Subject: Automated chemistry workstation for our leasing fleet

Hello,

We lease laboratory equipment to contract research and university labs. Clients want synthesis and sample preparation to run unattended. We need an autonomous chemistry workstation: a fixed cell with a six-axis robot arm, and a wheeled transport module with its own six-axis arm that brings racks and hands them over. We would place 100 sets a year. They change hands often and get rough treatment, so our workshop must be able to exchange a failed joint without scrapping the arm.

Each arm must handle 3 kg. Tools mount to ISO 9409-1-50-4-M6. Racks have the 127.76 x 85.48 mm footprint. Vials are 28 x 72 and 17 x 60 mm, bottles 54 x 116 mm. The cell should hold 20 racks and the module carry two. It must open and close caps tightened to 1 N m, heat ten large vials at 80 °C, stir ten more, and weigh to 1 mg.

Three 1-litre solvent bottles and their waste stay inside the cell, away from the electrics, with a connection to our clients' 50 mm extraction hose.

The cell may take 1.9 x 1.6 m of floor and 2.2 m of height, everything that sticks out included. Both units together should stay under 700 kg. The cell runs from a 230 V, 10 A socket and draws no more than 1600 W. The module works an 8-hour shift on one charge, passes 900 mm doorways, and crosses 4 mm door strips on level floors.

Staff walk past and reach in to load racks. An arm must have stopped before anyone can touch it, with distances to ISO 13855.

We are aiming at a works cost below €120,000 a set.

Regards,
Fleet purchasing

## Design

**What 3 kg means at the flange**

The worst tool is a rack fork on a tool changer. The changer weighs 0.8 kg and the fork gripper about 1.6 kg, so the flange carries about 5.4 kg. The rack hangs 219 mm beside the flange's axis. Racks are carried with the tool pointing down.

**One arm, used twice**

Two different arms would double the patterns, spares and training. The cost aim decides for one arm in both units: 200 arms and 1,200 joints a year, in three joint sizes. Reach from axis 2 to axis 6 is 455 + √(495² + 125²) + 85 = 1,050 mm.

| Choice | Option | At the brief's limits | Result |
|---|---|---|---|
| Cell arm's place | Against the back sill | Farthest front bottle 1.19 m away | Out of reach |
| | Near the deck's middle | Same bottle 0.84 m away | Chosen |
| Axis 2 gearing | Housed unit, size 25 | Rated 87 N m, needs 175 | Too weak |
| | Housed unit, size 32 | About 140 mm across, barrel 126 | Does not enter |
| | Size 32 component set in our own case | 115 mm across, 178 N m | Chosen |
| Module at work | On castors, 340 mm apart | About 135 N m left against tipping; a fast swing takes 170 | Tips |
| | On four jacks, 544 mm apart | About 320 N m left | Chosen |
| Guarding | Interlocked doors all round | The handover side must stay open | Needs scanners anyway |
| | Laser scanners | Open on all sides | Chosen |
| Deck, 15 mm | Steel | 228 kg, set about 760 kg | Over 700 kg |
| | Aluminium | 78 kg | Chosen |

**Axis 2 sets the joint**

Payload asks 5.4 × 9.81 × 1.05 = 56 N m of axis 2. The links add about 113, and the fork's overhang 3 × 9.81 × 0.219 = 6. Motor figures assume 73 % gear efficiency.

| Axis | Needs, N m | Motor gives | Gear rated / peak | Brake holds |
|---|---|---|---|---|
| 1 | Swing only: 87 brings about 14 kg m² to 180°/s in 0.5 s | 110 | 87 / 217 | 180 |
| 2 | 175 | 182 | 178 / 260 | 300 |
| 3 | 86 | 110 | 87 / 217 | 180 |
| 4, 5 | about 15 | 30 | 24 / 54 | 50 |
| 6 | Inertia only | 30 | 24 / 54 | 50 |

Crossed rollers carry each output. The weakest screw joint of axis 2, at the gear's cup, holds an estimated 410 N m by friction, above the brake's 300.

Each joint is a cartridge of gear, frameless motor, brake, encoder and drive board. It enters its casting from the output side, so the workshop exchanges it whole.

**Racks that forgive a parking error**

Four shelves of five places and five deck nests give 25 places. Each recess flares 1.7 mm, has 0.5 mm play a side, and receives a foot with a 1 mm chamfer, so a rack finds its way from 3 mm aside. The handover nest stands at the cell's right edge. The parked module's arm serves it with axis 6 about 0.90 m out. The module has three nests of its own, between its arm and the cell.

**Caps, heat and balance**

A cap needs grip above and below. The vial gripper presses 84 N a jaw through four bonded rubber sleeves. On a 16 mm cap each sleeve bears 73 N, so at a friction of 0.6 it turns 4 × 0.6 × 73 × 0.008 = 1.4 N m. Below, a 120 N clamp presses the vial into a rubber-lined 120° vee. A 17 mm vial holds (120 + 2 × 69) × 0.6 × 0.0085 = 1.3 N m. The index table under it holds 4.5.

Two reactor blocks take six vials each. A block of 3.3 kg needs 3.3 × 900 × 60 = 178 kJ to rise 60 K, or 25 minutes at 120 W before losses. Ceramic washers part it from its sole and cover. Two stirrers take six vials each. The balance has a draught shield and an ioniser.

The dosing head weighs about 2 kg, 20 N on a lift rated 120 N.

**A cart that stands still**

The jacks lift the module 6 mm, so no wheel touches the floor. If two of them carried all 185 kg, each would bear 907 N of its 1,500. The 22 kg battery lies at the end away from the arm. The chassis is 10 mm steel: aluminium would take about 70 N m from the sideways reserve.

Two driven wheels hang on sprung levers with 4 mm travel each way and press down with about 370 N each. Two castors climbing a 4 mm strip need about 230 N. At a friction of 0.5 the wheels pull 370.

**Solvents and people**

Bottles and a 5-litre canister stand in a closed steel cabinet over a 5.7-litre tray, opened from the left. The electrics sit at the back, under a drip roof. Pumps stop at 4 litres of waste.

The model's fields, drawn for a 0.6 s stop with tools down, end 2.8 m from the cell's skin. They leave out a failed ramp, a tilted tool and the scanners' measuring error. If the controller fails to ramp down, the relay cuts power after 0.5 s. Against a falling arm the brake of axis 2 then has 300 − 175 = 125 N m left, and needs about 14 × 3.14 / 125 = 0.35 s. With 0.25 s allowed for scanner, relay, contactors and brakes to respond, a stop takes 1.1 s.

For that, ISO 13855 asks 1600 × 1.1 + 1200 − 0.4 × 185 = 2,886 mm from the arm's reach at the cell, and 2,932 mm at the module, whose scanners are about 70 mm high. A tall rack on a tilted fork reaches 966 + √(442² + 368²) = 1,541 mm. With 0.1 m for measuring error, the larger sum is 1.54 + 2.93 + 0.10 = 4.57 m. The fields of both units must therefore be redrawn as circles of 4.6 m about the arm's axis 1. Their farthest points lie 4.8 m from a scanner, which covers 5 m. At 70 mm height the standard also asks for a resolution of 50 + 70 / 15 = 54.7 mm or finer, to be confirmed at that range.

**Materials and processes at 100 sets**

| Pieces | Material | Process and what it asks |
|---|---|---|
| Eight arm castings | A356 | Sand cast: cores form the closed barrels, which a die's steel cores could not leave; 4 mm walls, 2.5 mm stock on seats |
| Rotor shafts, housings, gear case | 7075, 6061 | Turned; a housing's stator and bearing seats bored in one chucking |
| Arm caps, forearm and nose covers | PA12 | Sintered, so no moulds |
| Deck, station plates | 6061 | Laser-cut, drilled, tapped |
| Sills, fascias | 6063 | Own extrusions; 560 m of sill a year shares one die |
| Posts, beams | 6063 | Sawn profile; cores of posts and header beams tapped M8 |
| Base frame | S235 tube, 50 × 5 | Sawn, welded, powder-coated |
| Side, front and back skins | DC01, 1.5 mm | Laser-cut, some folded or rolled, edges broken |
| Vial seats, tool holders | Acetal | Milled |

Strain wave gearing, motors, brakes, encoders, scanners, jacks, pumps, cameras and the weigh module are bought.

**One cable through each arm**

A 4 mm harness carries 48 V, CAN and the safety release from board to board. It passes a 12 mm bore in every joint, so no cable hangs along the links to be torn off. Stations run on 24 V, the two deck cameras on PoE, through bushes in the deck.

**Assembly and service**

Cartridges are built and tested aside. The frame, electrics, cabinet and deck come first, then shelving, arm, stations, posts, roof and panels. An arm's foot is bolted down before its links go on. One spare cartridge of each size covers all twelve joints.

**Check against the brief**

| Target | Verdict |
|---|---|
| 3 kg per arm | To be tested: at full stretch axes 2 and 3 carry it with only 1 to 2 % in hand; if they fall short, links or tools must be lightened |
| Tool flange, racks, vials, bottles | Met: 50-4-M6; 127.76 × 85.48 mm; pockets from 28.5, 17.5 and 54.5 mm |
| 20 racks; two carried | Met: 25; three |
| Caps at 1 N m | To be tested: 1.3 N m at an assumed friction of 0.6, less when wet; below 0.46 the vial slips and needs a stronger clamp |
| Ten vials at 80 °C | Twelve places; vials stand only 12 mm deep in the block, so the liquid stays cooler than the block. The pockets must go deeper, then liquid temperature is to be tested |
| Ten stirred | Twelve places; the drive through 11.5 mm of aluminium is to be tested, and the pocket floors thinned if it is weak |
| Weigh to 1 mg | To be tested: the module reads 0.1 mg, but shares the deck with the arm, which must pause if it disturbs the reading |
| Solvents, waste, extraction | Met: three 1-litre bottles and 5-litre canister in the cabinet, 50 mm spigot |
| Cell 1.9 × 1.6 × 2.2 m | Met: 1.70 × 1.44 × 1.97, over scanner angles and screw heads, with the solvent cabinet shut |
| 700 kg | Met by estimate: 610 |
| 1600 W, 10 A | To be tested, as 90 % efficiency is assumed. Steady draw: (700 + 600) / 0.9 = 1,440 W. Peaks of 2 s would draw 2,220 W, so the controller must cap the cell's arm at 800 W, peaks included, which isn't in the model yet: (800 + 600) / 0.9 = 1,556 W, or 6.8 A at a power factor of 1. This slows the arm's hardest moves. The cap must come down if the supplies measure under 87.5 % efficient |
| 8 hours | To be tested: 1,920 Wh allows 240 W on average; the module's own average is still to be worked out |
| 900 mm doorway | Width met: 771 over the scanner ears; folded height to be tested |
| 4 mm strips | To be tested: 370 N of pull against about 230 needed |
| ISO 13855 | To be tested: fields of 4.6 m, once drawn, cover the 4.57 m that a 1.1 s stop asks, tilted tools and measuring error included. The slowest stop must be measured before release, also on the brakes alone. If it takes longer, the joints must run slower, for the scanners see little farther |
| Joint exchange | Met: with its link off, twelve flange screws free a whole cartridge |
| 100 a year, €120,000 | Not costed; one arm design, three joint sizes, sand patterns and cut plate serve it. Suppliers' prices must be summed before release |

Trade-offs: the scanner fields claim 3.8 to 4.0 m of floor on every side of the cell and 4.4 m beyond the module's end, and need a setting for the parked module. Joint ranges end in the controller, without hard stops; these must be added, or the limits made safety-rated. The cell is 1.3 m deep, 1.44 over its scanner angles, and needs goods doors all the way to its place; a 900 mm doorway stops it. Fleet purchasing has yet to say whether clients have such doors and can keep that floor clear, since anyone walking there stops the arms.

design.py (build123d, millimetres) builds the pieces and their assembly, and ends with product, the parts list, where each made piece names the folder of its shop programs. Part 1 of 8:

FILE: design.py
"""Autonomous chemistry workstation: a fixed cell and a wheeled transport module, each with a six-axis arm."""

import functools
import math
from collections import namedtuple

from build123d import *


# ======== Sizes

# Fasteners: ISO metric threads, coarse up to M12; ISO 273 medium clearance holes
PITCH = {2.5: 0.45, 3: 0.5, 4: 0.7, 5: 0.8, 6: 1, 8: 1.25, 10: 1.5, 12: 1.75, 16: 1.5, 22: 1.5}
TAP_DRILL = {2.5: 2.05, 3: 2.5, 4: 3.3, 5: 4.2, 6: 5, 8: 6.8, 10: 8.5, 12: 10.2, 16: 14.5}
CLEAR = {2.5: 2.9, 3: 3.4, 4: 4.5, 5: 5.5, 6: 6.6, 8: 9, 10: 11, 12: 13.5}
COUNTERBORE = {3: 6.5, 4: 8, 5: 10, 6: 11, 8: 15}
CAP_HEAD = {2.5: 4.5, 3: 5.5, 4: 7, 5: 8.5, 6: 10, 8: 13, 10: 16}
SOCKET = {2.5: 2, 3: 2.5, 4: 3, 5: 4, 6: 5, 8: 6, 10: 8}
SUNK_HEAD = 2.24  # of an ISO 10642 screw, in diameters
SLIP = 0.04  # taken off a spigot that locates in a bore
BOND = 0.06  # play in a bonded seat
PIN_PLAY = 0.05  # a pin's hole is reamed so much over, for retaining compound
BUSH_SQUEEZE, GROMMET_HOLE = 0.8, 16  # a rubber bush beyond its hole; the hole for a grommet in sheet
CLINCH_HOLE = 4.2  # for a self-clinching nut M3
LEAD_IN, POCKET_LEAD = 0.5, 1.5  # chamfers on fits, and on the pockets that an arm loads
SHEET_T = 1.5  # all folded covers
EDGE_BREAK = 0.4  # on the cut edges of skins and plates that are too large to tumble
BEND, CORNER_GAP = 2 * SHEET_T, 0.6  # their outside radius, and the gap where two flanges meet

# Materials and finishes
CAST, ALLOY, EXTRUDED, FOLDED = "aluminium A356", "aluminium 6061-T6", "aluminium 6063-T6", "aluminium 5052-H32"
SHEET, STEEL, STAINLESS = "steel DC01", "mild steel S235", "stainless steel 304"
POM, GLASS = "acetal (POM)", "glass"
WHITE, IVORY, GREY, BLACK, SILVER = "#f4f4f2 paint", "#e6e2da paint", "#b4b4b6 paint", "#141416 paint", "aluminium"

# Arm: axes
SHOULDER_HEIGHT = 275  # foot to axis 2
UPPER_LENGTH = 455  # axis 2 to axis 3
ELBOW_RISE = 125  # axis 3 to axis 4
FORE_LENGTH = 495  # along axis 4, to axis 5
WRIST_OFFSET = 85  # axis 5 to axis 6
Pose = namedtuple("Pose", "swing upper fore roll")  # bearing, elevations of upper arm and forearm, turn of the tool
CELL_POSE, CARRIER_POSE = Pose(-1, 124.3, 9.6, 0), Pose(189, 55.5, -24.6, -99)
SWING, BASE_SWING = 175, 180  # each way; axis 1 leaves no dead sector; the deck and the other links may end a move sooner
RANGE_J2 = (90 - SWING, 90 + SWING)  # elevation of the upper arm
RANGE_J3 = (-SWING, 160)  # forearm to upper arm
RANGE_J5 = (90 - SWING, 90 + SWING)  # wrist to forearm: at 90 the tool looks along the forearm
JOINT_SPEED = 180
GRIPPED_KG = 3

# Arm: joint cartridges; z = 0 is the reducer's seat and the output looks up
Cartridge = namedtuple("Cartridge", "name size ratio rated peak flange_d flange_t flange_circle body_d depth out_z out_d out_circle screw bore shaft_d "
                                    "input_z input_d input_circle stator_d gap_d rotor_bore stack stack_z winding housing_d tie_circle rear_z brake_t tie_length lead_r")
LARGE = Cartridge("Large", 25, 120, 87, 217, 115, 9, 102, 90, 27.5, 21, 76, 57, 4, 29, 35, -34.5, 56, 48, 70, 51, 40, 18, -47, 5, 86, 78, -80, 18, 80, 30)
SMALL = Cartridge("Small", 17, 100, 24, 54, 84, 7, 74, 64, 21.5, 20, 54, 40, 3, 19, 24, -28.5, 42, 34, 50, 35, 26, 14, -41, 4, 62, 56, -69, 12, 65, 21.5)
HEAVY = Cartridge("Heavy", 32, 120, 178, 260, 115, 63.5, 100, 90, 4, 66.5, 80, 55, 4, 24, 40, 3, 43, 32, 70, 51, 40, 30, -14, 5, 86, 78, -59, 18, 80, 30)  # axis 2
# A housed unit of size 32 is wider than the barrel, so axis 2 is built up round a cup component set of that size
SPLINE_D, SPLINE_T, SPLINE_Z, SPLINE_SCREW, TEETH_D = 110, 14, 9, 5, 81.3  # the circular spline, and the pitch circle
CUP_REACH, CUP_ROOM_D, CUP_BOSS_D, CUP_BOSS_T, CUP_BORE, CUP_CIRCLE, CUP_SCREW = 24, 87, 52, 3.2, 26, 40, 8  # the flexspline; its reach is from the circular spline
ROLLER_D, ROLLER_T, HEAVY_OUT_SCREW, HEAVY_OUT_SCREWS = 112, 22.5, 10, 8  # the crossed roller bearing that is sold for that set
FRONT_BEARING_D, FRONT_BEARING_T, WAVE_FLOOR, CASE_SCREW_SUNK = 52, 7, 8, 4.5  # 6808; under the wave generator's screws; the screws that close the gear
RETAINER_D, RETAINER_BORE, RETAINER_T, RETAINER_CIRCLE = 70, 49.6, 2, 61  # it clamps the front bearing's outer ring against the wave generator's thrust
RETAINER_PLAY, RETAINER_GAP = 0.4, 0.2  # in its recess, and over that recess's floor
SEAL_D, SEAL_T, SEAL_PRESS, SEAL_LIP_PRESS = 19, 3, 0.2, 0.6  # shaft seal 13 x 19 x 3, and what its rim and lip give on the diameter
PHASE_D, HEAVY_PHASE_D, PHASE_HOLE, HEAVY_PHASE_HOLE = 1.4, 1.8, 4, 4.5  # the motors' leads, AWG 20 and AWG 16, and their ways out of the housings
UPPER_BOSS_D, UPPER_BOSS_H = 88, 6  # it reaches the output between the heads of the gear's screws
OUTPUT_PROUD, PILOT_DEPTH, SEAT_T = 3, 2, 12  # the output beyond its housing, its recess in the link, the ring that carries the reducer
REDUCER_SCREWS = 12  # in each flange and each output but that of axis 2
LINK_FLOOR, LINK_HOLE = 8, 20  # under the screws on an output, and the harness's way through it
SHAFT_FLANGE, SHAFT_D, SHAFT_BORE, SHAFT_FLAT = 4, 20, 15, 9.2
REAR_BEARING_D, REAR_BEARING_T = 32, 7  # 6804
TUBE_D, TUBE_WALL = 13, 0.5  # the harness's plugs, 11.4 across corners, pass its bore
CLOCK_PIN, FOOT_PIN = (3, 8), (6, 10)  # a dowel's diameter and length at each face of a reducer; its diameter and height under the foot
ENCODER_D, ENCODER_BORE, ENCODER_SHOULDER, ENCODER_Z, ENCODER_EAR_T = 42, 18, 1, 6, 2
PILLAR_CIRCLE, PILLAR_LENGTH = 52, 10
BOARD_D, BOARD_T, BOARD_HOLE, NOTCH_D = 62, 1.6, 13, 6
PLUG_R, MOTOR_PLUG_R, MOTOR_PLUG_PITCH, BRAKE_PLUG, ENCODER_PLUG, LAMP_PLUG = 24.8, 24.5, 3.5, (-10, -21), (10, -21), (0, -18)  # on the board's outer face
MOTOR_NOTCH, BRAKE_NOTCH, ENCODER_NOTCH = 115, 232, 308  # the bearings at which leads come round the board's edge
HARNESS_D, PLUG_RISE = 4, 10

# Arm: castings and covers
WALL, COVER_WALL, SEAM, STOCK, FEED_MOUTH = 4, 2.5, 1, 2.5, 52  # walls and machining stock
FOOT_SIDE, FOOT_T, FOOT_PITCH = 166, 16, 134
BASE_D, BASE_NECK_D, BASE_HEIGHT, SOCKET_Z = 160, 124, 184, 42
PLUG_OUTLET = (26, 30)  # where the cable leaves the plug: out from the socket, and sideways
BARREL_D, BARREL_END, BARREL_CAP, BARREL_CAP_CIRCLE = 126, 100, 10, 115
NECK_D, NECK_BORE, NECK_SLEEVE_D, NECK_SLEEVE_H, NECK_SCREWS = 121, 108, 118, 16, 12
UPPER_WIDTH, UPPER_RIM, UPPER_OUTER = 132, 160, 179  # the last two from the arm's middle plane
UPPER_ROWS = [(0, 106), (55, 106), (90, 114), (135, 121), (190, 122)]  # along the link, and its inner face there; mirrored at the middle
UPPER_SCREW_X, UPPER_SCREW_Z = 115, 44
UPPER_WEB_X = 75  # from each axis to the web that closes the trough into a box
ELBOW_ROWS = [((-48, 8), (56, -6)), ((-34, 62), (66, 32)), ((-15, 104), (73, 50)), ((4, 135), (78, 61)), ((31, 160), (82, 67.5)),
              ((58, 173), (86, 71)), ((81, 177.5), (92, 72)), ((105, 178), (105, 72))]  # back and front of the bend
TUBE_START, TUBE_END, FORE_TUBE_D, SPIGOT_D, SPIGOT_LENGTH = 105, 271, 106, 94, 22
FORE_D, FORE_WIDTH, FORE_INNER, FORE_RIM, FORE_OUTER, FORE_TAIL, FORE_TAIL_R = 100, 107, 58, 94, 108, 234, 40
FORE_SCREW_X, FORE_SCREW_Z = (345, 450), 45.5
NOSE_START, NOSE_ANGLE, NOSE_T, NOSE_SCOOP, NOSE_SCREW_AT = 285, 12, 3, 40, (293, 26)  # the last housing swings through the scoop
WRIST_D, WRIST_CAP_END, WRIST_CAP, WRIST_CAP_CIRCLE = 96, 90, 8, 85
HEAD_D, HEAD_BOTTOM, HEAD_RIM, HEAD_RECESS, LIGHT_H, HEAD_TOP, HEAD_CAP_CIRCLE = 110, 65, 104, 100, 13, 135, 98
FLANGE_D, FLANGE_END = 63, 95
ISO_CIRCLE, ISO_RECESS = 50, 31.5  # ISO 9409-1-50-4-M6

# Profile rails, tapped from below
Guide = namedtuple("Guide", "rail_w rail_h height gap width length pitch_x pitch_y screw")
MINI_9, MINI_12 = Guide(9, 6.5, 10, 2, 20, 39.9, 16, 15, 3), Guide(12, 8, 13, 3, 27, 45.4, 20, 20, 4)

# Grippers; z = 0 is the face on the flange, and z points away from it
GRIP_SIDE, GRIP_PLATE_T, GRIP_BODY, GRIP_WALL, GRIP_POST_PITCH = 107, 8, 90, 2, 92.6
MODULE, PINION_TEETH, BACKLASH, PINION_T = 1, 18, 0.1, 7.5
GEAR_MOTOR_D, GEAR_MOTOR_LENGTH, GEAR_MOTOR_CIRCLE, MOTOR_SHAFT_D, MOTOR_SHAFT_FLAT = 28, 82, 22, 6, 2.5
JAW_W, JAW_T, JAW_SHUT, JAW_OPEN = 24, 5, 12, 31  # the last two: a jaw's middle from the axis
GRIP_RAIL_Y, GRIP_RAIL_LENGTH, CARRIAGE_BACK = 28, 60, 8  # the last: a carriage's middle behind its jaw's
TONGUE_W, TONGUE_H = 12, 2  # on each jaw, to key its finger
RACK_BACK, RACK_TAIL, RACK_H, RACK_GAPS = 17, 41, 9, 12
FINGER_W, FINGER_H, PIN_D, PIN_LENGTH, PIN_DEPTH, PIN_SLEEVE = 28, 38, 4, 45, 11, (6, 20)
FORK_BLOCK_H, FORK_OFFSET, FORK_T, FORK_REACH, FORK_CRANK, FORK_PAD = 18, 17.5, 8, 250, 20, (5, 56, 1.5)
LEDGE_PIN, LEDGE_PITCH = (3, 12), 44  # two pins in each long finger carry a rack by its top plate
CHANGER_D, MASTER_H, TOOL_PLATE_H, GROOVE_D, GROOVE_FLATS, GROOVE_Z = 96, 33, 40, 80, 74, (12, 27)
EAR_REACH, EAR_W = 82, 56  # the camera's and the reader's places on the carrier's gripper
TOOL_CABLE_HOLE, SERVICE_SLOT, FINGER_SOLE, FINGER_STEP = 14, (12, 68), 8, 22
EAR_CABLE_Z = 30

# Cell: base, sills, posts and roof
CELL_LENGTH, CELL_FRONT, CELL_BACK = 1500, -625, 675
CELL_DEPTH, CELL_MIDDLE = CELL_BACK - CELL_FRONT, (CELL_BACK + CELL_FRONT) / 2
DECK_Z, DECK_T = 850, 15  # height above the floor and thickness
FRAME_LENGTH, FRAME_DEPTH = CELL_LENGTH - 6, CELL_DEPTH - 6
TUBE, TUBE_T, TUBE_R, FOOT_Z, FOOT_PLATE_T, LOW_RAIL_Z, CROSS_RAIL_X = 50, 5, 8, 60, 12, 115, 130
RAIL_SCREW_PITCH, RAIL_SIDE_Z = 260, -13
SILL_W, SILL_H, SILL_SKIRT, SILL_WALL, SILL_TOP_T, SILL_LIP, SILL_LIP_T = 40, 100, 42, 2.5, 5, 18, 4
BOLT_HOLE_X, CATCH_X, CATCH_Z = (-204, -70, 70, 204), 124, 86  # for the doors, which are not fitted
SILL_EDGE_R = 0.8  # on the ends of skirt and lip
SILL_RIB, FASCIA_RIB = 5, 9  # the walls where screws hold
PANEL_TOP, PANEL_RETURN = DECK_Z - SILL_SKIRT - 2, 45
CELL_PROFILE, PROFILE_CORE, SLOT_W, SLOT_LIP = 40, 13, 8.2, 4
BEAM_Z, POST_TOP, FASCIA_H, FASCIA_R, FASCIA_END_T = 1835, 1928, 157, 30, 3
CEILING_RAIL_Y, LIGHT_X, LIGHT_LENGTH = (-280, 30, 340), (-335, 115), 380
RISER_SIDE, RISER_T, CELL_ARM_AT = 200, 20, (-15, 50)
DIN_LENGTH, DIN_PITCH, DIN_GAP, TRAY_SIZE, TRAY_T, DRIP_ROOF, DRIP_LEG = 540, 150, 6, (340, 600), 4, (420, 640, 20), 300
EARTH_WIRE = "#40a030 plastic"
GROMMET_D, LOCK_NUT_H, EARTH_WASHER_T, LUG_T, LUG_LENGTH = 25, 10.8, 0.6, 0.8, 20
SUPPLY_SHELF, SPILL_TRAY, FLASK, FLASK_PITCH = (640, 300), (230, 440, 60), (101, 225, 54), 103
CANISTER, CANISTER_CAP, COUPLING = (182, 122, 245), (62, 20), (13, 22)  # a cap's and a hose coupling's diameter and height
CABINET_SIZE, CABINET_WALL, CABINET_FEET, DOOR_SIZE, DOOR_LIFT = (260, 500, 440), 3, 4, (8, 466, 360), 12
GLAND_X, GLAND_D, GLAND_H, OVER_CABINET = 40, 20, 12, 650  # the hoses' ways through its roof, and the height at which leads cross it
GUARD_ANGLE, GUARD_T, GUARD_Z, GUARD_OUT, GUARD_OFFSET = (100, 110, 50), 6, 125, 52, 45  # under each scanner: reach, length and drop; its top; the scanner from the skin and from the leg
STOP_Z, VENT_SHIFT = 720, -130  # the stop buttons' height, and the left vents from the middle
DOOR_STOP_X, BRACKET_X = (-175, 30), (-400, 285)  # under and on the back header

# Shelving
SHELF_FRONT, SHELF_LENGTH, SHELF_DEPTH, SHELF_T, SHELF_PITCH = 425, 550, 150, 10, 105
BAY_X, SHELF_TOPS = (-375, 288), ((1085, 1258), (1065, 1240))  # left bay, right bay
UPRIGHT_TOP, ANGLE_LEG, ANGLE_T, ANGLE_LENGTH = 1420, 30, 4, 76
HOLDER_X, HOLDER_PITCH, HOLDER_Y, HOLDER_T = -310, 153, 500, 14  # the row's middle, and each holder
HOLDER_FRONT, HOLDER_RECESS = 38, 2  # a tool is lifted out of the recess before it is drawn forward
STORE_POST_D, STORE_POST_H, STORE_POST_Y, STORE_CAP_T = 25, 184, 575, 10
STORE_NOTCH = (76, 110)  # in the shelf under the second holder, for the vial gripper's pins

# Labware: the racks have the ANSI/SLAS 1 footprint
RACK_LENGTH, RACK_WIDTH, RACK_BASE_T, RACK_RECESS, RACK_POST_INSET = 127.76, 85.48, 8, 4, 6
RECESS_LEAD, RECESS_SLOPE, FOOT_CHAMFER = 3, 30, 1  # with these a rack finds its recess from 3 mm aside
LOW_POST, HIGH_POST, TIP_POST, THICK_TOP, THIN_TOP = 26, 45, 115, 12, 6
LARGE_VIAL, SMALL_VIAL, BOTTLE = (28, 72, 25), (17, 60, 16), (54, 116, 32)  # diameter, height, cap
POCKET_PLAY, RECESS_PLAY, NEST_T, CAP_H = 0.5, 1, 8, 13
BOTTLE_PITCH, BOTTLE_SHELF, BOTTLE_POST = 58, (126, 80), 32

# Stations: their places on the deck, and their main sizes
TOWER_AT, LIFT_AT, INDEX_AT = Pos(-632, -353), Pos(-86, -392), Pos(100, -265)
UP_CAMERA_AT, SIDE_CAMERA_AT, WASTE_AT = Pos(-370, -330), Pos(-307, -420), Pos(-50, -470)
BIN_AT, SEAT_BAR_AT, BALANCE_AT = Pos(-505, -335), Pos(-585, -406), Pos(-505, -60)
STIRRERS, REACTORS = [Pos(385, 110), Pos(385, -55)], [Pos(468, -212), Pos(468, -422)]
BOTTLE_STANDS = [(Pos(640, -440), 150), (Pos(-511, 130), 110)]  # with their legs
# The fork takes a rack from one end and needs 275 from its centre. The three left nests turn that end to the arm, the last one to the back; the least gap on the way is 8
RACK_STANDS = [(Pos(x, y) * Rot(0, 0, turn), leg) for x, y, turn, leg in ((625, 20, 90, 180), (-345, 250, 90, 110), (-360, 55, 90, 110), (-360, -130, 90, 50), (-190, 150, 0, 70))]
BASE_T = 10  # of a station's base plate
TOWER_W, TOWER_H, TOWER_T, TOWER_BACK, TOWER_TRAVEL, TOWER_NUT_Y, TOWER_MOTOR_Y = 118, 633, 12, 90, 150, 330, 280
LID_X, LID_Y = -24, 510  # the corner of the lid on the tower's front
HEAD_W, HEAD_Y, HEAD_TAIL, HEAD_FRONT, SLIDE_T, TOWER_RAIL_X, TOWER_RAIL_LENGTH = 112, (178, 563), (90, 28), 75, 5, 38, 220
STEPPER_SIDE, STEPPER_LENGTH, STEPPER_PITCH, SCREW_D, SCREW_LENGTH, SCREW_LEAD, SCREW_OFFSET = 42.3, 110, 31, 8, 240, 8, 30  # NEMA 17
NUT_D, NUT_T, NUT_BODY_D, NUT_CIRCLE, LIFT_PLATE_T = 22, 3.5, 10.2, 16, 10
MAST_W, MAST_H, MAST_T, MAST_COVER, LIFT_MOTOR_Z, LIFT_NUT_Z, LIFT_RANGE = 110, 318, 10, 64, 274, 355, (-45, 105)
HUB_D, HUB_H, ARM_T, NOZZLE_REACH, NOZZLE_BEARING, WASH_SWING = 36, 20, 10, 167, 22.5, 71
NOZZLE_SHELF_Z, NOZZLE_SHELF_T, NOZZLE_SHELF_POCKET, NOZZLE_LENGTH = 272, 10, 7, 62
INDEX_D, INDEX_T, INDEX_LEG, SUB_SIDE, SUB_T, ROTARY_SIDE, ROTARY_H = 240, 10, 67, 170, 8, 60, 40
CHUCK_D, CHUCK_H, CHUCK_TURN = 76, 26, -108
VEE_W, VEE_H, VEE_ANGLE, VEE_Y, VEE_BACK, VEE_RELIEF, LINER_T = 38, 22, 120, 18, 28, 5, 1.5  # a 28 mm vial stands on the chuck's axis
ROTARY_MOTOR_X, ROTARY_BORE, PLUNGER_D, PLUNGER_Z, PLUNGER_TRAVEL = -52, 12, 8, 37, 45
CLAMP_SIZE, PLUNGER_HEAD, PLUNGER_PAD = (24, 94, 46), (16, 4), 3  # the pad closes to the chuck's axis
UP_CAMERA_Z, RING_LIGHT_Z, BACKBOARD_Y = 75, 247, 58
FOOT_D, FOOT_H, CAMERA_POST, WASH_POST, WASTE_POST, CLAMP_Z = 50, 8, (12, 204), (28, 228), (28, 104), 96
WASH_CUP, WASTE_CUP, CUP_FLOOR, DRAIN_D = (36, 30), (46, 52), 6, 6
BIN_SIZE, BIN_WALL, SEAT_BAR_T, SEAT_RISE, SEAT_POCKET = (120, 60, 117), 6, 15, 18, 9
SHUTTLE_X, SHUTTLE_W, SHUTTLE_H, SHUTTLE_TABLE, SHUTTLE_TRAVEL = (-95, 160), 40, 77, (60, 15), 130
BALANCE_SIZE, SHIELD_SIDE, SHIELD_H = (140, 140, 130), 88, 108
PAN_Z = 165
STIRRER_SIZE, STIRRER_BLOCK, VIAL_PITCH = (230, 106, 148), (150, 92, 38), (46, 44)
REACTOR_SIZE, SOLE_T, REACTOR_H, CORE_W, CORE_DEPTH, SINK_W, POCKET_DEPTH = (180, 196, 75), 6, 92, 130, 110, 18, 14
PELTIER_SIDE, PELTIER_T, INSULATOR_T = 62, 4, 2
PROBE_THREAD, PROBE_LENGTH, PROBE_HEAD, PROBE_Z = 6, 35, 12, 70  # its tip lies between two vials, 8 under their floors

# Carrier
JACK_PITCH, JACK_LIFT, JACK_STROKE = (650, 544), 6, 40  # parked, it stands this much above its castors' tread, from which its heights count
JACK_D, JACK_H, JACK_FLANGE, JACK_CIRCLE, RAM_D, RAM_LENGTH, JACK_PAD = 50, 170, (76, 8), 63, 22, 140, (40, 3)
CARRIER_AT, CARRIER_LENGTH, CARRIER_WIDTH, CARRIER_R, CARRIER_TOP = Pos(1465, -55, JACK_LIFT), 870, 660, 175, 831
CARRIER_ARM_AT, RIM_W, SKIN_T = Pos(280, 5), 45, 3
TOP_PLATE_T, CHASSIS_Z, CHASSIS_T, SHELL_BOTTOM = 12, 128, 10, 120
SPEAKER_AT, SPEAKER_RINGS, SPEAKER_PITCH, SPEAKER_HOLE_D = (-95, 674), 7, 9, 3.5
PANEL_SCREW_Z, PANEL_SEAM_Z, SKIRT_SCREW_Z = (774, 514), 460, (406, 170)
WHEEL_D, WHEEL_W, WHEEL_TRACK, GEARBOX_SIDE, BRACKET_T = 160, 50, 540, 80, 15
CASTOR_D, CASTOR_TRAIL, CASTOR_PITCH = 100, 30, (580, 340)  # they swivel clear of the jacks
SCANNER_REACH, SCANNER_EAR_W, EAR_NOTCH = 255, 80, (28, 20)  # from a corner's centre; the notch in the shell, in degrees and high
# The arm works only while the carrier stands on its four jacks, with every wheel off the floor. At full stretch with its load, 370 N m are left against tipping over
# the end and 320 sideways; a swing at full speed takes 170 of them, and the brake of axis 2 takes 140. The soles hold 450 N m in yaw, against the 217 of axis 1.
# It drives only with the arm folded and the jacks up, and is built for level floors with steps of 5 mm at most.
# Each drive wheel hangs on a lever, which a spring presses down: 370 N on the floor, 4 mm each way. Both pivots lie at one end, so that it brakes straight
LEVER_ARM, LEVER_SWING, LEVER_PIN, LEVER_BUSH_D, CLEVIS_SIZE, CLEVIS_TOP = 105, 2.3, (12, 40), 14, (20, 40, 64), 17
SPRING_X, SPRING_WIRE, SPRING_D, SPRING_COILS, SPRING_FREE, SPRING_FITTED, SPRING_SEAT_T, SPRING_SEAT_H = -145, 2.5, 26.5, 9, 90, 60, 3, 11  # with the wheel on the floor the spring is 50 long
BATTERY_SIZE, CARRIER_DIN_LENGTH = (400, 220, 180), 490


# ======== Features that the pieces share

UP, DOWN, LEFT, RIGHT, FORE, AFT = (0, 0, 1), (0, 0, -1), (-1, 0, 0), (1, 0, 0), (0, -1, 0), (0, 1, 0)
ON_BASE = (Align.CENTER, Align.CENTER, Align.MIN)
HERE, FLIP, CUT = Location(), Rot(180, 0, 0), Mode.SUBTRACT
ALONG_X, ALONG_Y, UPRIGHT = Rot(0, 90, 0), Rot(-90, 0, 0), Rot(90, 0, 0)
PIECES = {}  # every kind of piece, as the product lists it
HOLES = []  # the holes of the piece that is being built
Bore = namedtuple("Bore", "place d depth tap thread counterbore countersink ream through")


def made(name, material, finish, **more):
    """Lists a piece that the shop makes."""
    return listed(name, folder=more.pop("folder", name.lower().replace(" ", "_")), material=material, finish=finish, **more)


def bought(name, sold_as, material, finish, grams=None, **more):
    """Lists a piece that is bought."""
    return listed(name, bought=sold_as, material=material, finish=finish, **({"grams": grams} if grams else {}), **more)


def listed(name, **entry):
    def wrap(make):
        @functools.cache
        @functools.wraps(make)
        def build():
            HOLES.clear()
            part = make()
            part.holes = list(HOLES)
            if "bought" in entry:
                entry["threads"] = entry.get("threads", []) + [thread(h.place, h.tap, h.thread) for h in HOLES if h.tap]
            return part

        PIECES[name] = entry
        return build

    return wrap


def thread(place, d, length, male=False):
    return {"male": male, "d": d, "pitch": PITCH[d], "from": point(place), "to": point(place, (0, 0, -length))}


def point(frame, at=(0, 0, 0)):
    return [round(v, 4) for v in (frame * Pos(*at)).position]


def heading(frame, way=UP):
    return [round(v, 7) for v in (frame * Pos(*way)).position - frame.position]


def facing(at, way):
    """A place whose z points along way."""
    return Location(Plane(at, z_dir=way))


def ring(circle, count, z=0, start=0, on=HERE):
    """Places evenly round a bolt circle of that diameter."""
    return [on * Rot(0, 0, start + 360 * k / count) * Pos(circle / 2, 0, z) for k in range(count)]


def radial(diameter, count, z=0, start=0, on=HERE):
    """Places round a cylinder's skin, pointing outward."""
    return moved(ring(diameter, count, z, start, on), Rot(0, 90, 0))


def grid(pitch_x, pitch_y, nx=2, ny=2, z=0, on=HERE):
    return [on * Pos(pitch_x * (i - (nx - 1) / 2), pitch_y * (j - (ny - 1) / 2), z) for i in range(nx) for j in range(ny)]


def moved(places, by):
    return [p * by for p in places]


def raised(places, height):
    return moved(places, Pos(0, 0, height))


def flipped(places, thickness):
    """The same holes, seen from the other face."""
    return moved(places, Pos(0, 0, -thickness) * FLIP)


def within(frame, places):
    return [frame * p for p in places]


def spun(profile, rounds=()):
    """A body of revolution about z from (radius, z) corners; rounds: (index of a corner, radius)."""
    with BuildPart(mode=Mode.PRIVATE) as body:
        with BuildSketch(Plane.XZ) as half:
            Polygon(*profile, align=None)
            for k, radius in rounds:
                fillet(half.vertices().sort_by_distance((*profile[k], 0))[0], radius)
        revolve(axis=Axis.Z)
    return body.part


def rod(d, z0, z1, at=HERE, mode=Mode.ADD):
    """A cylinder between two heights, at one place or several."""
    with Locations(*raised(at if isinstance(at, list) else [at], min(z0, z1))):
        Cylinder(d / 2, abs(z1 - z0), align=ON_BASE, mode=mode)


def slab(length, width, z0, z1, corner=0, at=HERE, mode=Mode.ADD):
    """A rectangle, with round corners if asked, extruded between two heights."""
    with BuildSketch(mode=Mode.PRIVATE) as outline:
        RectangleRounded(length, width, corner) if corner else Rectangle(length, width)
    solid = extrude(outline.sketch, abs(z1 - z0), mode=Mode.PRIVATE)
    with Locations(*raised(at if isinstance(at, list) else [at], min(z0, z1))):
        add(solid, mode=mode)


def box(x, y, z, mode=Mode.ADD):
    """A block between two values on each axis."""
    slab(x[1] - x[0], y[1] - y[0], *z, at=Pos(sum(x) / 2, sum(y) / 2), mode=mode)


def fold(edge, length, leg, wider=0, radius=SHEET_T):
    """Bends a flange up from a sheet's edge (on its underside, x along it, y outward). Gives the flange's far edge."""
    with BuildSketch(Plane.YZ, mode=Mode.PRIVATE) as corner:
        with Locations((0, radius + SHEET_T)):
            Circle(radius + SHEET_T)
            Circle(radius, mode=CUT)
            Rectangle(2 * radius + BEND, 2 * radius + BEND, align=(Align.MIN, Align.MAX), mode=Mode.INTERSECT)
    bend = extrude(corner.sketch, length / 2, both=True, mode=Mode.PRIVATE)
    with Locations(edge):
        add(bend)
    after = edge * Pos(0, radius + SHEET_T, radius + SHEET_T) * UPRIGHT
    slab(length + 2 * wider, leg, 0, SHEET_T, at=after * Pos(0, leg / 2))
    return after * Pos(0, leg)


def tray(length, width, depth, at=HERE, sides=(0, 90, 180, 270)):
    """A folded tray with its outside on z = 0; sides: the bearings of its flanges, from +y. Those at +y and -y close the corners."""
    slab(length - 2 * BEND, width - 2 * BEND, 0, SHEET_T, at=at)
    for turn in sides:
        along, across, wider = (width, length, SHEET_T - CORNER_GAP) if turn % 180 else (length, width, BEND)
        fold(at * Rot(0, 0, turn) * Pos(0, across / 2 - BEND), along - 2 * BEND, depth - BEND, wider)


def drill(places, d, depth, counterbore=None, countersink=0, ream=False, tap=0, thread=0, through=True):
    """Holes that go down from their places; a blind one ends in the drill's point."""
    side = [(d / 2, 0), (d / 2, -depth), (0, -depth - (0 if through else 0.3 * d))]
    if tap:
        side = [(tap / 2, 0), (tap / 2, -thread), (0, -thread)] if thread == depth else [(tap / 2, 0), (tap / 2, -thread), (d / 2, -thread), *side[1:]]
    if counterbore:
        side = [(counterbore[0] / 2, 0), (counterbore[0] / 2, -counterbore[1]), (side[0][0], -counterbore[1]), *side[1:]]
    if countersink:
        side = [(countersink / 2, 0), (side[0][0], side[0][0] - countersink / 2), *side[1:]]
    tool = spun([(0, 1), (side[0][0], 1), *side[0 if countersink else 1:]])
    with Locations(*places):
        add(tool, mode=CUT)
    HOLES.extend(Bore(p, d, depth, tap, thread, counterbore, countersink, ream, through) for p in places)


def tap(places, size, length, through=False):
    """Tapped holes; a blind one is drilled three pitches deeper than its thread."""
    drill(places, TAP_DRILL[size], length if through else length + 3 * PITCH[size], tap=size, thread=length, through=through)


def clear(places, size, depth, sunk=0, flush=False):
    """Clearance holes for screws; sunk: depth of a counterbore; flush: countersunk."""
    drill(places, CLEAR[size], depth, (COUNTERBORE[size], sunk) if sunk else None, SUNK_HEAD * size if flush else 0)


def dowel_holes(places, d, depth, through=False):
    """Reamed holes for dowel pins; a blind one is 1 deeper than its pin goes."""
    drill(places, d + PIN_PLAY, depth + (not through), ream=True, through=through)


def lead_in(places, d):
    """The chamfer at the mouth of a pocket that an arm loads."""
    with Locations(*places):
        add(spun([(0, 0), (d / 2 + POCKET_LEAD, 0), (d / 2, -POCKET_LEAD), (0, -POCKET_LEAD)]), mode=CUT)


def vial_pockets(places, depth):
    rod(LARGE_VIAL[0] + POCKET_PLAY, -depth, 0, places, CUT)
    lead_in(places, LARGE_VIAL[0] + POCKET_PLAY)


def hoop(outer, inner, height):
    with BuildPart() as part:
        rod(outer, 0, height)
        rod(inner, 0, height, mode=CUT)
    return part.part


def bush(hole, length):
    """A rubber bush that is pushed into a hole, its rim on z = 0."""
    r = (hole + BUSH_SQUEEZE) / 2
    return spun([(r - 2.4, -length), (r - 0.8, -length), (r, 1 - length), (r, 0), (r + 2.6, 0), (r + 1.6, 2), (r - 2.4, 2)])


def hexagon(across_flats, z0, z1):
    with BuildSketch(Plane.XY.offset(z0), mode=Mode.PRIVATE) as outline:
        RegularPolygon(across_flats / 2, 6, major_radius=False)
    extrude(outline.sketch, z1 - z0)


def nut(size, across_flats, height):
    with BuildPart() as part:
        hexagon(across_flats, 0, height)
        rod(size, 0, height, mode=CUT)
    return part.part


def blend(part, barrel_d, radius):
    """Fillets the curves along which another body meets a barrel that lies on the y axis."""
    on_barrel = lambda e: all(abs(math.hypot((e @ t).X, (e @ t).Z) - barrel_d / 2) < 2.5 for t in (0, 0.3, 0.5, 1))
    fillet(part.edges().filter_by(GeomType.BSPLINE).filter_by(on_barrel), radius)


@functools.cache
def make_screw(kind, d, length):
    """ISO 4762 cap, ISO 7380 button or ISO 10642 flush screw; the head bears on z = 0."""
    r = d / 2
    tip = [(0, -length), (0.8 * r, -length), (r, 0.2 * r - length)]
    head = {"Cap": [(r, 0), (CAP_HEAD[d] / 2, 0), (CAP_HEAD[d] / 2, d), (0, d)],
            "Button": [(r, 0), (1.9 * r, 0), (1.9 * r, 0.2 * r), (r, 1.1 * r), (0, 1.1 * r)],
            "Flush": [(r, r - SUNK_HEAD * r), (SUNK_HEAD * r, 0), (0, 0)]}[kind]
    with BuildPart() as screw:
        add(spun(tip + head))
        with BuildSketch(Plane.XY.offset(head[-1][1])):
            RegularPolygon(SOCKET[d] / (2 if kind == "Cap" else 2.4), 6, major_radius=False)
        extrude(amount=-0.4 * d, mode=CUT)
    return screw.part


@functools.cache
def make_spacer(size, length):
    """A round spacer on z = 0, sold cut to length in steps of 0.5: a stud below, a tapped hole above."""
    with BuildPart() as spacer:
        rod(2 * size, 0, length)
        rod(size, -1.5 * size, 0)
        rod(size, length - 3 * size, length, mode=CUT)
    return spacer.part


@functools.cache
def make_dowel(d, length):
    """ISO 2338 parallel pin, standing on z = 0."""
    with BuildPart() as pin:
        rod(d, 0, length)
    return pin.part


@listed("Clinch nut", bought="CLINCH M3")
def make_clinch_nut():
    return spun([(1.5, -0.9), (CLINCH_HOLE / 2, -0.9), (CLINCH_HOLE / 2, 0), (3.15, 0), (3.15, 1.5), (1.5, 1.5)])


@bought("Sheet grommet", "push-in rubber grommet for a 16 mm hole, 16 x 12, 1.5 mm panel", "rubber", "black rubber", 1.4)
def make_sheet_grommet():
    r, low = GROMMET_HOLE / 2, -SHEET_T
    return spun([(6, low - 2), (r - 0.5, low - 2), (r + 1, low), (r, low), (r, 0), (10.5, 0), (10.5, 2), (6, 2)], [(6, 0.8)])


# ======== Places that pieces and assembly share

def recess(c):
    """How deep a reducer's seat lies in its housing."""
    return c.out_z - OUTPUT_PROUD + (UPPER_BOSS_H if c is HEAVY else 0)


def brake_z(c):
    return c.rear_z - c.brake_t


def board_z(c):
    return brake_z(c) - ENCODER_Z - ENCODER_EAR_T - PILLAR_LENGTH


def shaft_end(c):
    return brake_z(c) - ENCODER_Z + 1


def flange_places(c, seat=HERE):
    return ring(c.flange_circle, REDUCER_SCREWS, 0, 15, seat)


def output_places(c, face=HERE):
    return ring(c.out_circle, HEAVY_OUT_SCREWS if c is HEAVY else REDUCER_SCREWS, on=face)


def output_screw(c):
    """Size and length of the screws on an output, and the link's floor under their heads."""
    return (HEAVY_OUT_SCREW, 25, HEAVY_FLOOR) if c is HEAVY else (c.screw, LINK_FLOOR + 2 * c.screw, LINK_FLOOR)


def flange_pin(c, seat=HERE):
    return seat * Pos(c.flange_circle / 2, 0)


def output_pin(c, face=HERE):
    return face * Rot(0, 0, 180 / len(output_places(c))) * Pos(c.out_circle / 2, 0)


def tie_places(c, z):
    return moved(ring(c.tie_circle, 3, z, 30), FLIP)


def pillar_places(z):
    return moved(ring(PILLAR_CIRCLE, 3, z, 90), FLIP)


# Where each link seats its reducer, and where it lies on the output before it; z is the way that the output looks
SEAT_J1 = Pos(0, 0, BASE_HEIGHT - recess(LARGE))
SEAT_J2 = Pos(0, recess(HEAVY) - BARREL_END, 0) * Rot(90, 0, 0) * Rot(0, 0, -90)
SEAT_J3 = Pos(0, recess(LARGE) - BARREL_END, 0) * Rot(90, 0, 0) * Rot(0, 0, 90)
SEAT_J4 = Pos(TUBE_END - recess(SMALL), 0, 0) * Rot(0, 90, 0) * Rot(0, 0, 180)
SEAT_J5 = Pos(0, FORE_INNER - SEAM - recess(SMALL), 0) * Rot(-90, 0, 0) * Rot(0, 0, 60)
SEAT_J6 = Pos(WRIST_OFFSET, 0, recess(SMALL) - HEAD_BOTTOM) * FLIP
FACE_J2 = Pos(0, UPPER_BOSS_H - BARREL_END - OUTPUT_PROUD, 0) * Rot(90, 0, 0)
FACE_J3 = Pos(UPPER_LENGTH, -BARREL_END - OUTPUT_PROUD, 0) * Rot(90, 0, 0)
FACE_J4 = Pos(TUBE_END + OUTPUT_PROUD, 0, 0) * Rot(0, 90, 0)
FACE_J5 = Pos(FORE_LENGTH, FORE_INNER + PILOT_DEPTH, 0) * Rot(-90, 0, 0)
SPLINE_TOP, ROLLER_Z, HEAVY_FLOOR = SPLINE_Z + SPLINE_T, HEAVY.out_z - ROLLER_T, LINK_FLOOR + UPPER_BOSS_H
CUP_TOP, FRONT_BEARING_Z = SPLINE_TOP + CUP_REACH, HEAVY.input_z - FRONT_BEARING_T
CUP_SCREWS, WAVE_SCREWS = moved(ring(CUP_CIRCLE, HEAVY_OUT_SCREWS, CUP_TOP, 180 / HEAVY_OUT_SCREWS), FLIP), ring(HEAVY.input_circle, 4, HEAVY.input_z, 45)
CASE_SCREWS = moved(ring(HEAVY.flange_circle, 3, 0, 60), FLIP)
RETAINER_SCREWS, RETAINER_FLOOR = ring(RETAINER_CIRCLE, 4, 0, 45), HEAVY.input_z - RETAINER_GAP
SEAL_Z = HEAVY.input_z - LEAD_IN  # the floor of the shaft seal's seat, in the rotor shaft's pilot
NECK_END = BASE_HEIGHT + OUTPUT_PROUD - SHOULDER_HEIGHT
BARREL_CAP_AT = Pos(0, BARREL_END - BARREL_CAP, 0) * ALONG_Y
WRIST_CAP_AT = Pos(0, WRIST_CAP - WRIST_CAP_END, 0) * Rot(90, 0, 0)
HEAD_CAP_AT = Pos(WRIST_OFFSET, 0, HEAD_RIM)
BARREL_CAP_SCREWS, WRIST_CAP_SCREWS, HEAD_CAP_SCREWS = ring(BARREL_CAP_CIRCLE, 3, 0, 15), ring(WRIST_CAP_CIRCLE, 4, 0, 45), ring(HEAD_CAP_CIRCLE, 3, 0, 235)
FOOT_SCREWS, FOOT_PINS = grid(FOOT_PITCH, FOOT_PITCH), moved(ring(0, 2), Pos(74, -48))
BOARD_SCREWS = ring(PILLAR_CIRCLE, 3, 0, -90)
ELBOW_PLUG = facing((14.5, -49, 82), (-0.28, -0.95, 0.12))  # a screw that closes the hole through which the harness is guided
BASE_SOCKET = Pos(BASE_D / 2 + 1.2, 0, SOCKET_Z) * ALONG_X
UPPER_SCREWS = grid(UPPER_LENGTH - 2 * UPPER_SCREW_X, 2 * UPPER_SCREW_Z, on=Pos(UPPER_LENGTH / 2, -UPPER_RIM, 0) * ALONG_Y)
FORE_SCREWS = [Pos(x, FORE_RIM, z) * ALONG_Y for x in FORE_SCREW_X for z in (-FORE_SCREW_Z, FORE_SCREW_Z)]
NOSE = Pos(NOSE_START, -FORE_D / 2) * Rot(0, 0, -NOSE_ANGLE) * ALONG_X
NOSE_SCREWS = [facing((*NOSE_SCREW_AT, s * (FORE_D / 2 + 0.3)), (0, 0, s)) for s in (1, -1)]
TOOL_FLANGE_SCREWS = [p for k, p in enumerate(output_places(SMALL)) if k % 3]  # eight of the twelve, clear of the pin hole
ISO_SCREWS = ring(ISO_CIRCLE, 4, 0, 45)
FLANGE_FACE = Pos(0, 0, FLANGE_END - HEAD_BOTTOM - OUTPUT_PROUD)


def neck_screws(diameter):
    return moved(radial(diameter, NECK_SCREWS, NECK_SLEEVE_H / 2, 15), Rot(0, 0, 90))


def spigot_screws(diameter):
    return radial(diameter, 4, TUBE_START - SPIGOT_LENGTH / 2, 0, ALONG_X)


JAW_PLATE_Z = GRIP_PLATE_T + GRIP_BODY
JAW_Z = GRIP_PLATE_T + MINI_9.height  # from here on above the jaw plate's inner face
PITCH_R = MODULE * PINION_TEETH / 2
GRIP_POSTS = grid(GRIP_POST_PITCH, GRIP_POST_PITCH)
GRIP_MOTOR_SCREWS = ring(GEAR_MOTOR_CIRCLE, 4, 0, 45)
GRIP_SIDES = [HERE, Rot(0, 0, 180)]
GRIP_RAIL_AT = Pos((JAW_SHUT + JAW_OPEN) / 2 - CARRIAGE_BACK, GRIP_RAIL_Y, GRIP_PLATE_T)
GRIP_RAIL_SCREWS = grid(40, 0, 2, 1, on=FLIP)
JAW_STOP = Pos(JAW_OPEN - CARRIAGE_BACK + (MINI_9.length + CAP_HEAD[4]) / 2 + 0.05, GRIP_RAIL_Y + 8.5, GRIP_PLATE_T)
JAW_RAIL_SCREWS = grid(MINI_9.pitch_x, MINI_9.pitch_y, on=Pos(-CARRIAGE_BACK, GRIP_RAIL_Y))
RACK_SCREWS = grid(12, 0, 2, 1, on=Pos(0, 13.5))
FINGER_SCREWS = grid(12, 0, 2, 1)
FINGER_PINS = grid(0, 18, 1, 2, on=Pos(-7, 0, FINGER_H))
FORK_SCREWS = grid(0, 16, 1, 2, on=Pos(FORK_OFFSET, 0, FORK_BLOCK_H - 6) * ALONG_X)
SERVICE_SLOT_AT = Pos(38, GRIP_SIDE / 2, GRIP_BODY / 2) * ALONG_Y
ISO_PIN = Pos(ISO_CIRCLE / 2, 0)
EARS = [Pos(-EAR_REACH, 0) * Rot(0, 0, 90), Pos(0, EAR_REACH)]
EAR_SCREWS = grid(20, 0, 2, 1, on=FLIP)
EAR_WAYS = [ear * Pos(0, GRIP_SIDE / 2 - EAR_REACH, EAR_CABLE_Z) * ALONG_Y for ear in EARS]  # through the cover, from its lower edge
FORK_TIP = Pos(FORK_REACH - 31, FORK_CRANK - 5.25)  # a pad's middle, on the side of its finger
LEDGE_PINS = grid(LEDGE_PITCH, 0, 2, 1, on=Pos(FORK_TIP.position.X, FORK_CRANK - 1))


DECK = Pos(0, 0, DECK_Z)
FRAME_X, FRAME_Y = (FRAME_LENGTH - TUBE) / 2, (FRAME_DEPTH - TUBE) / 2
LEG_BOTTOM, FRAME_TOP = FOOT_Z + FOOT_PLATE_T, DECK_Z - DECK_T
RAIL_Z = (LOW_RAIL_Z, FRAME_TOP - TUBE / 2)
SHORT_RAILS = [Pos(x, CELL_MIDDLE) * Rot(0, 0, 180 * (x < 0)) for x in (-FRAME_X, -CROSS_RAIL_X, CROSS_RAIL_X, FRAME_X)]
RAIL_TOP_SCREWS = grid(0, RAIL_SCREW_PITCH, 1, 5, TUBE / 2)
RAIL_SIDE_SCREWS = moved(grid(0, 600, 1, 2, RAIL_SIDE_Z, Pos(TUBE / 2, 0)), ALONG_X)
LEG_SCREWS = [Pos(TUBE / 2, 0, z) * ALONG_X for z in (200, 700)]
GUARD_SCREWS = [Pos(TUBE / 2, 0, GUARD_Z - drop) * ALONG_X for drop in (18, 40)]
GUARD_TURNS = {s: Pos(GUARD_OUT, 0) * Rot(0, 0, 45 * s - 90) for s in (-1, 1)}  # a scanner on its angle, for either hand
GUARD_WAYS = grid(1100, 0, 2, 1, SHEET_T, Pos(0, 165))  # in the side panels
LEGS = [Pos(sx * FRAME_X, CELL_MIDDLE + sy * FRAME_Y) * Rot(0, 0, 180 * (sx < 0)) for sx in (-1, 1) for sy in (-1, 1)]
DECK_SCREWS = [rail * p * Pos(0, 0, -TUBE / 2) for rail in SHORT_RAILS for p in RAIL_TOP_SCREWS]
SILLS = {"Front": Pos(0, CELL_FRONT), "Back": Pos(0, CELL_BACK) * Rot(0, 0, 180),
         "Left": Pos(-CELL_LENGTH / 2, CELL_MIDDLE) * Rot(0, 0, -90), "Right": Pos(CELL_LENGTH / 2, CELL_MIDDLE) * Rot(0, 0, 90)}
SILL_SCREWS = grid(560, 0, 3, 1, on=Pos(0, SILL_W + SILL_LIP / 2))
CATCHES = [Pos(s * CATCH_X, SILL_W, CATCH_Z) * ALONG_Y * Rot(0, 0, 180) for s in (-1, 1)]
CATCH_SCREWS = grid(30, 0, 2, 1)
POST_X, SILL_Z = (CELL_LENGTH - CELL_PROFILE) / 2, DECK_Z + SILL_H
POST_Y = (CELL_FRONT + SILL_W + CELL_PROFILE / 2, CELL_FRONT + SILL_W + 1.5 * CELL_PROFILE, CELL_BACK - SILL_W - CELL_PROFILE / 2)  # the front post's two cores, the back post's one
BEAM_LENGTH, ROOF_Z = CELL_LENGTH - 2 * CELL_PROFILE, POST_TOP + CELL_PROFILE
FASCIA_SCREWS = [Pos(x, 0) * ALONG_Y for x in (-600, -200, 200, 600)]
SENSOR_X = 660
PANEL_FACE = Pos(FRAME_LENGTH / 2, 0) * ALONG_X * Rot(0, 0, 90)  # of the right side; x runs backward, y upward
SIDE_PANEL_SCREWS = [Pos(y, z + RAIL_SIDE_Z, SHEET_T) for y in (-300, 300) for z in RAIL_Z]
STOP_PLACES, INLET_AT, INLET_SCREWS = grid(960, 0, 2, 1, on=Pos(0, STOP_Z, SHEET_T)), Pos(-480, 220, SHEET_T), grid(40, 0, 2, 1)
TRAY_AT, DIN_RAILS = Pos(0, CELL_MIDDLE + RAIL_SCREW_PITCH, LOW_RAIL_Z + TUBE / 2), grid(DIN_PITCH, 0, 2, 1, TRAY_T)  # at the back, away from the wet stations
DIN_SCREWS, TRAY_SCREWS, DRIP_POSTS = grid(0, DIN_LENGTH - 30, 1, 2), grid(2 * CROSS_RAIL_X, 2 * RAIL_SCREW_PITCH, z=TRAY_T), grid(TRAY_SIZE[0] - 16, TRAY_SIZE[1] - 20)
END_STOP = Pos(0, -FRAME_DEPTH / 2 - SHEET_T, STOP_Z) * UPRIGHT

END_STUD, SIDE_STUD, DECK_EARTH = Pos(300, -FRAME_DEPTH / 2, 220) * ALONG_Y, Pos(-420, 400) * FLIP, Pos(260, -540, -DECK_T) * FLIP
SUPPLY_AT = Pos(-(FRAME_X + CROSS_RAIL_X) / 2, CELL_MIDDLE - 1.5 * RAIL_SCREW_PITCH, LOW_RAIL_Z + TUBE / 2)
SUPPLY_SCREWS, METERING_AT, METERING_SCREWS = grid(FRAME_X - CROSS_RAIL_X, RAIL_SCREW_PITCH, z=TRAY_T), Pos(230, 0, TRAY_T), grid(0, 106, 1, 2)
CABINET_AT, CABINET_SCREWS = Pos(-196, 65, TRAY_T + CABINET_FEET), grid(CABINET_SIZE[0] - 120, CABINET_SIZE[1] + 18)  # its front stands in the left panel
DOOR_AT = Pos(-(CABINET_SIZE[0] + DOOR_SIZE[0]) / 2 - 0.1, 3 - DOOR_SIZE[1] / 2, 8)  # the foot of the door's hinge, on the cabinet
SPILL_AT = Pos(0, 0, CABINET_WALL)
FLASKS, CANISTER_AT = grid(0, FLASK_PITCH, 1, 3, 2, SPILL_AT * Pos(-55, 63))[::-1], SPILL_AT * Pos(-15, -154, 2)  # side by side behind the door
CANISTER_NECK = Pos(CANISTER_CAP[0] / 2 + 14 - CANISTER[0] / 2, 0, CANISTER[2])
WASTE_PORTS = ring(34, 4, CANISTER_CAP[1], 45, CANISTER_NECK)  # three couplings, and the level switch
GLANDS = [Pos(GLAND_X, vessel.position.Y, CABINET_SIZE[2]) for vessel in (*FLASKS, CANISTER_AT)]

UPRIGHTS = [Pos(x + s * (SHELF_LENGTH + CELL_PROFILE) / 2, SHELF_FRONT + CELL_PROFILE) for x in BAY_X for s in (-1, 1)]
UPRIGHT_CORES = grid(0, CELL_PROFILE, 1, 2)
ANGLES = [Rot(0, 0, a) * Pos(-SHELF_LENGTH / 2, s * (CELL_PROFILE - SHELF_DEPTH / 2), -SHELF_T) for a, s in ((0, 1), (180, -1))]  # under a shelf's ends
ANGLE_SLOT_SCREWS = moved(grid(0, CELL_PROFILE, 1, 2, -19, Pos(ANGLE_T, 0)), ALONG_X)
ANGLE_SHELF_SCREWS = grid(0, 2 * (CELL_PROFILE - 8), 1, 2, on=Pos(8 + ANGLE_T, 0))
SHELF_PLACES = grid(SHELF_PITCH, 0, 5, 1, on=Pos(0, 4))
STORE_POSTS = grid(HOLDER_PITCH, 0, 5, 1, on=Pos(HOLDER_X, STORE_POST_Y))
HOLDERS = grid(HOLDER_PITCH, 0, 4, 1, on=Pos(HOLDER_X, HOLDER_Y))
HOLDER_SCREWS = grid(HOLDER_PITCH - 50, 0, 2, 1, on=Pos(0, STORE_POST_Y - HOLDER_Y))


RACK_POSTS = grid(RACK_WIDTH - 2 * RACK_POST_INSET, RACK_LENGTH - 2 * RACK_POST_INSET)
LARGE_POCKETS, SMALL_POCKETS, TIP_POCKETS = grid(36, 36, 2, 3), grid(23, 26, 3, 4), grid(17, 18, 4, 6)
NEST_SCREWS = grid(RACK_WIDTH - 20, RACK_LENGTH - 20)
BOTTLE_POSTS, BOTTLE_LEGS = grid(BOTTLE_SHELF[0] - 12, BOTTLE_SHELF[1] - 12), grid(BOTTLE_SHELF[0] - 36, BOTTLE_SHELF[1] - 14)
BLOCK_POCKETS = grid(*VIAL_PITCH, 3, 2)
STEPPER_SCREWS, NUT_SCREWS = grid(STEPPER_PITCH, STEPPER_PITCH), ring(NUT_CIRCLE, 2, on=FLIP)
LIFT_EDGE_SCREWS = moved(grid(40, 0, 2, 1, LIFT_PLATE_T / 2, Pos(0, SCREW_OFFSET)), ALONG_Y)
NOZZLE_AT = Rot(0, 0, NOZZLE_BEARING) * Pos(NOZZLE_REACH, 0)
WASH_AT = Pos((LIFT_AT * Pos(SCREW_OFFSET, 0) * Rot(0, 0, 90 + WASH_SWING) * NOZZLE_AT).position)  # on the nozzle's circle
# The tower and the mast stand upright: x across, y up, z out of the tower's front or the mast's right side
MAST_FACE = Rot(0, 0, 90) * UPRIGHT
TOWER_LIFT = Pos(0, TOWER_MOTOR_Y, -TOWER_T - SCREW_OFFSET) * ALONG_Y * Rot(0, 0, 180)
MAST_LIFT = Pos(0, LIFT_MOTOR_Z, SCREW_OFFSET) * ALONG_Y
UNDER_NOZZLE = Pos(SCREW_OFFSET - NOZZLE_AT.position.Y, NOZZLE_AT.position.X)  # from the mast's foot
NOZZLE_SHELF_SCREWS = [Pos(x, NOZZLE_SHELF_Z - NOZZLE_SHELF_T / 2) * FLIP for x in (33, 48)]
MAST_HOSE_WAY, HEAD_WAY, CONDUIT_WAY = Pos(-38, MAST_H + 2, -26) * ALONG_Y, Pos(38, HEAD_Y[1], 45) * ALONG_Y, Pos(-42, TOWER_H + 2, -68) * ALONG_Y
LID_SCREWS = [Pos(LID_X + 8, TOWER_H - 11), Pos(45, LID_Y + 10)]
TOWER_RAILS = [Pos(s * TOWER_RAIL_X, TOWER_NUT_Y + 60) * Rot(0, 0, 90) for s in (-1, 1)]
TOWER_RAIL_SCREWS = grid(75, 0, 3, 1, on=FLIP)
TOWER_CARRIAGES = moved(TOWER_RAILS, Pos(-TOWER_TRAVEL / 2, 0))
SLIDE_Z = MINI_12.height + SLIDE_T
SLIDE_SCREWS = [c * p for c in TOWER_CARRIAGES for p in grid(MINI_12.pitch_x, MINI_12.pitch_y, z=SLIDE_Z)]
NUT_ARM_SCREWS = grid(16, 0, 2, 1, SLIDE_Z, Pos(0, TOWER_NUT_Y + LIFT_PLATE_T / 2))
PUMP_AT, PUMP_SCREWS = Pos(0, 300, SLIDE_Z), [Pos(15, -95), Pos(-15, 95)]
HEAD_SCREWS = [Pos(-47, 545), Pos(47, 445), Pos(-47, 205), Pos(47, 205)]
VALVE_AT = Pos(-TOWER_W / 2 - 2, 186, -30) * Rot(0, -90, 0)
VALVE_SCREWS = grid(0, 100, 1, 2)
STATION_BASE_SCREWS = [Pos(-45, -23), Pos(45, -23), Pos(0, 104)]
MAST_BASE_SCREWS = [Pos(-78, 30), Pos(-78, -30), Pos(14, 40)]
INDEX_LEGS, ROTARY_SCREWS, TABLE_SCREWS = grid(SUB_SIDE - 36, SUB_SIDE - 36), grid(50, 50), ring(30, 4, 0, 45)
CHUCK_AT = Pos(62, -5) * Rot(0, 0, CHUCK_TURN)  # the plunger comes along its y
FIXTURES = {"Wedge block": Pos(-68, -35) * Rot(0, 0, -60), "Vial chuck": CHUCK_AT, "Vial clamp": CHUCK_AT * Pos(0, -PLUNGER_TRAVEL - PLUNGER_PAD - PLUNGER_HEAD[1] - 1),
            "Toggle clamp": [Pos(-5, -78) * Rot(0, 0, 20), Pos(-25, 72) * Rot(0, 0, 200)]}
CHUCK_SIDE_SCREWS = [radial(CHUCK_D, 1, CHUCK_H / 2, bearing)[0] for bearing in (20, 42)]
WASTE_PLUG = radial(WASTE_CUP[0], 1, CUP_FLOOR + 3, -130)  # it closes a second outlet
FIXTURE_SCREWS, PLUNGER_AXIS = grid(48, 0, 2, 1), Pos(0, 0, PLUNGER_Z) * ALONG_Y
VEE_SCREWS, CLAMP_SCREWS = moved(grid(VEE_W - 14, 0, 2, 1, on=Pos(0, VEE_BACK - 7)), FLIP), grid(CLAMP_SIZE[0] + 10, 0, 2, 1, on=Pos(0, -CLAMP_SIZE[1] / 2))
VEE_FACES = [Pos(0, VEE_Y, VEE_H / 2) * Rot(0, 0, s * (VEE_ANGLE / 2 - 90)) * Pos(s * 12, 0) * UPRIGHT for s in (-1, 1)]
CAMERA_BASE_SCREWS, CAMERA_SCREWS, FOOT_PAIR = grid(76, 0, 2, 1, on=Pos(0, -36)), grid(20, 0, 2, 1, on=FLIP), ring(FOOT_D - 12, 2, 0, 90)
BACKBOARD_X = 42
BACKBOARD_SCREWS = grid(30, 0, 2, 1, on=Pos(BACKBOARD_X, BACKBOARD_Y + 5))
RING_SCREWS = ring(80, 2, on=FLIP)
BIN_SCREWS = grid(BIN_SIZE[0] - BIN_WALL, 0, 2, 1)
SEATS, PAD_SCREWS = [Pos(-47, 5), Pos(72, 5)], grid(56, 0, 2, 1, on=Pos(0, 5))  # the first seat lies under the needle
CARRIAGE_AT, CARRIAGE_SCREWS, SHUTTLE_SCREWS = Pos(SEATS[0].position.X, 0), grid(30, 20), [Pos(SHUTTLE_X[0] + 8, 0), Pos(SHUTTLE_X[1] - 8, 0)]
BALANCE_POSTS, STIRRER_POSTS, REACTOR_POSTS = grid(0, 112, 1, 2, on=Pos(46, 0)), grid(134, 0, 2, 1), grid(0, 160, 1, 2)
PAN_AT, IONISER_AT = Pos(-14, 0), Pos(14, -54)
CORE_SCREWS, REACTOR_COVER_SCREWS, REACTOR_WAY = grid(100, 0, 2, 1, on=FLIP), grid(0, 90, 1, 2), Pos(50, 70)
SINK_SCREWS, PROBE_AT = grid(0, 90, 1, 2), Pos(VIAL_PITCH[0] / 2, CORE_DEPTH / 2, PROBE_Z) * ALONG_Y
REGULATOR_AT, REGULATOR_SCREWS = Pos(-REACTOR_SIZE[0] / 2, 0, 50) * Rot(0, -90, 0), grid(0, 16, 1, 2)
STATION_SCREWS = {
    4: [at * p for at, _ in RACK_STANDS for p in NEST_SCREWS] + [at * p for at, _ in BOTTLE_STANDS for p in BOTTLE_LEGS] + [at * p for at in (SIDE_CAMERA_AT, WASH_AT, WASTE_AT) for p in FOOT_PAIR]
       + within(BALANCE_AT, BALANCE_POSTS + within(PAN_AT, grid(0, 104, 1, 2))) + [at * p for at in STIRRERS for p in STIRRER_POSTS],
    5: within(TOWER_AT, STATION_BASE_SCREWS) + within(LIFT_AT, MAST_BASE_SCREWS) + within(UP_CAMERA_AT, CAMERA_BASE_SCREWS) + within(SEAT_BAR_AT, SHUTTLE_SCREWS) + [at * p for at in REACTORS for p in REACTOR_POSTS],
    6: within(INDEX_AT, INDEX_LEGS)}
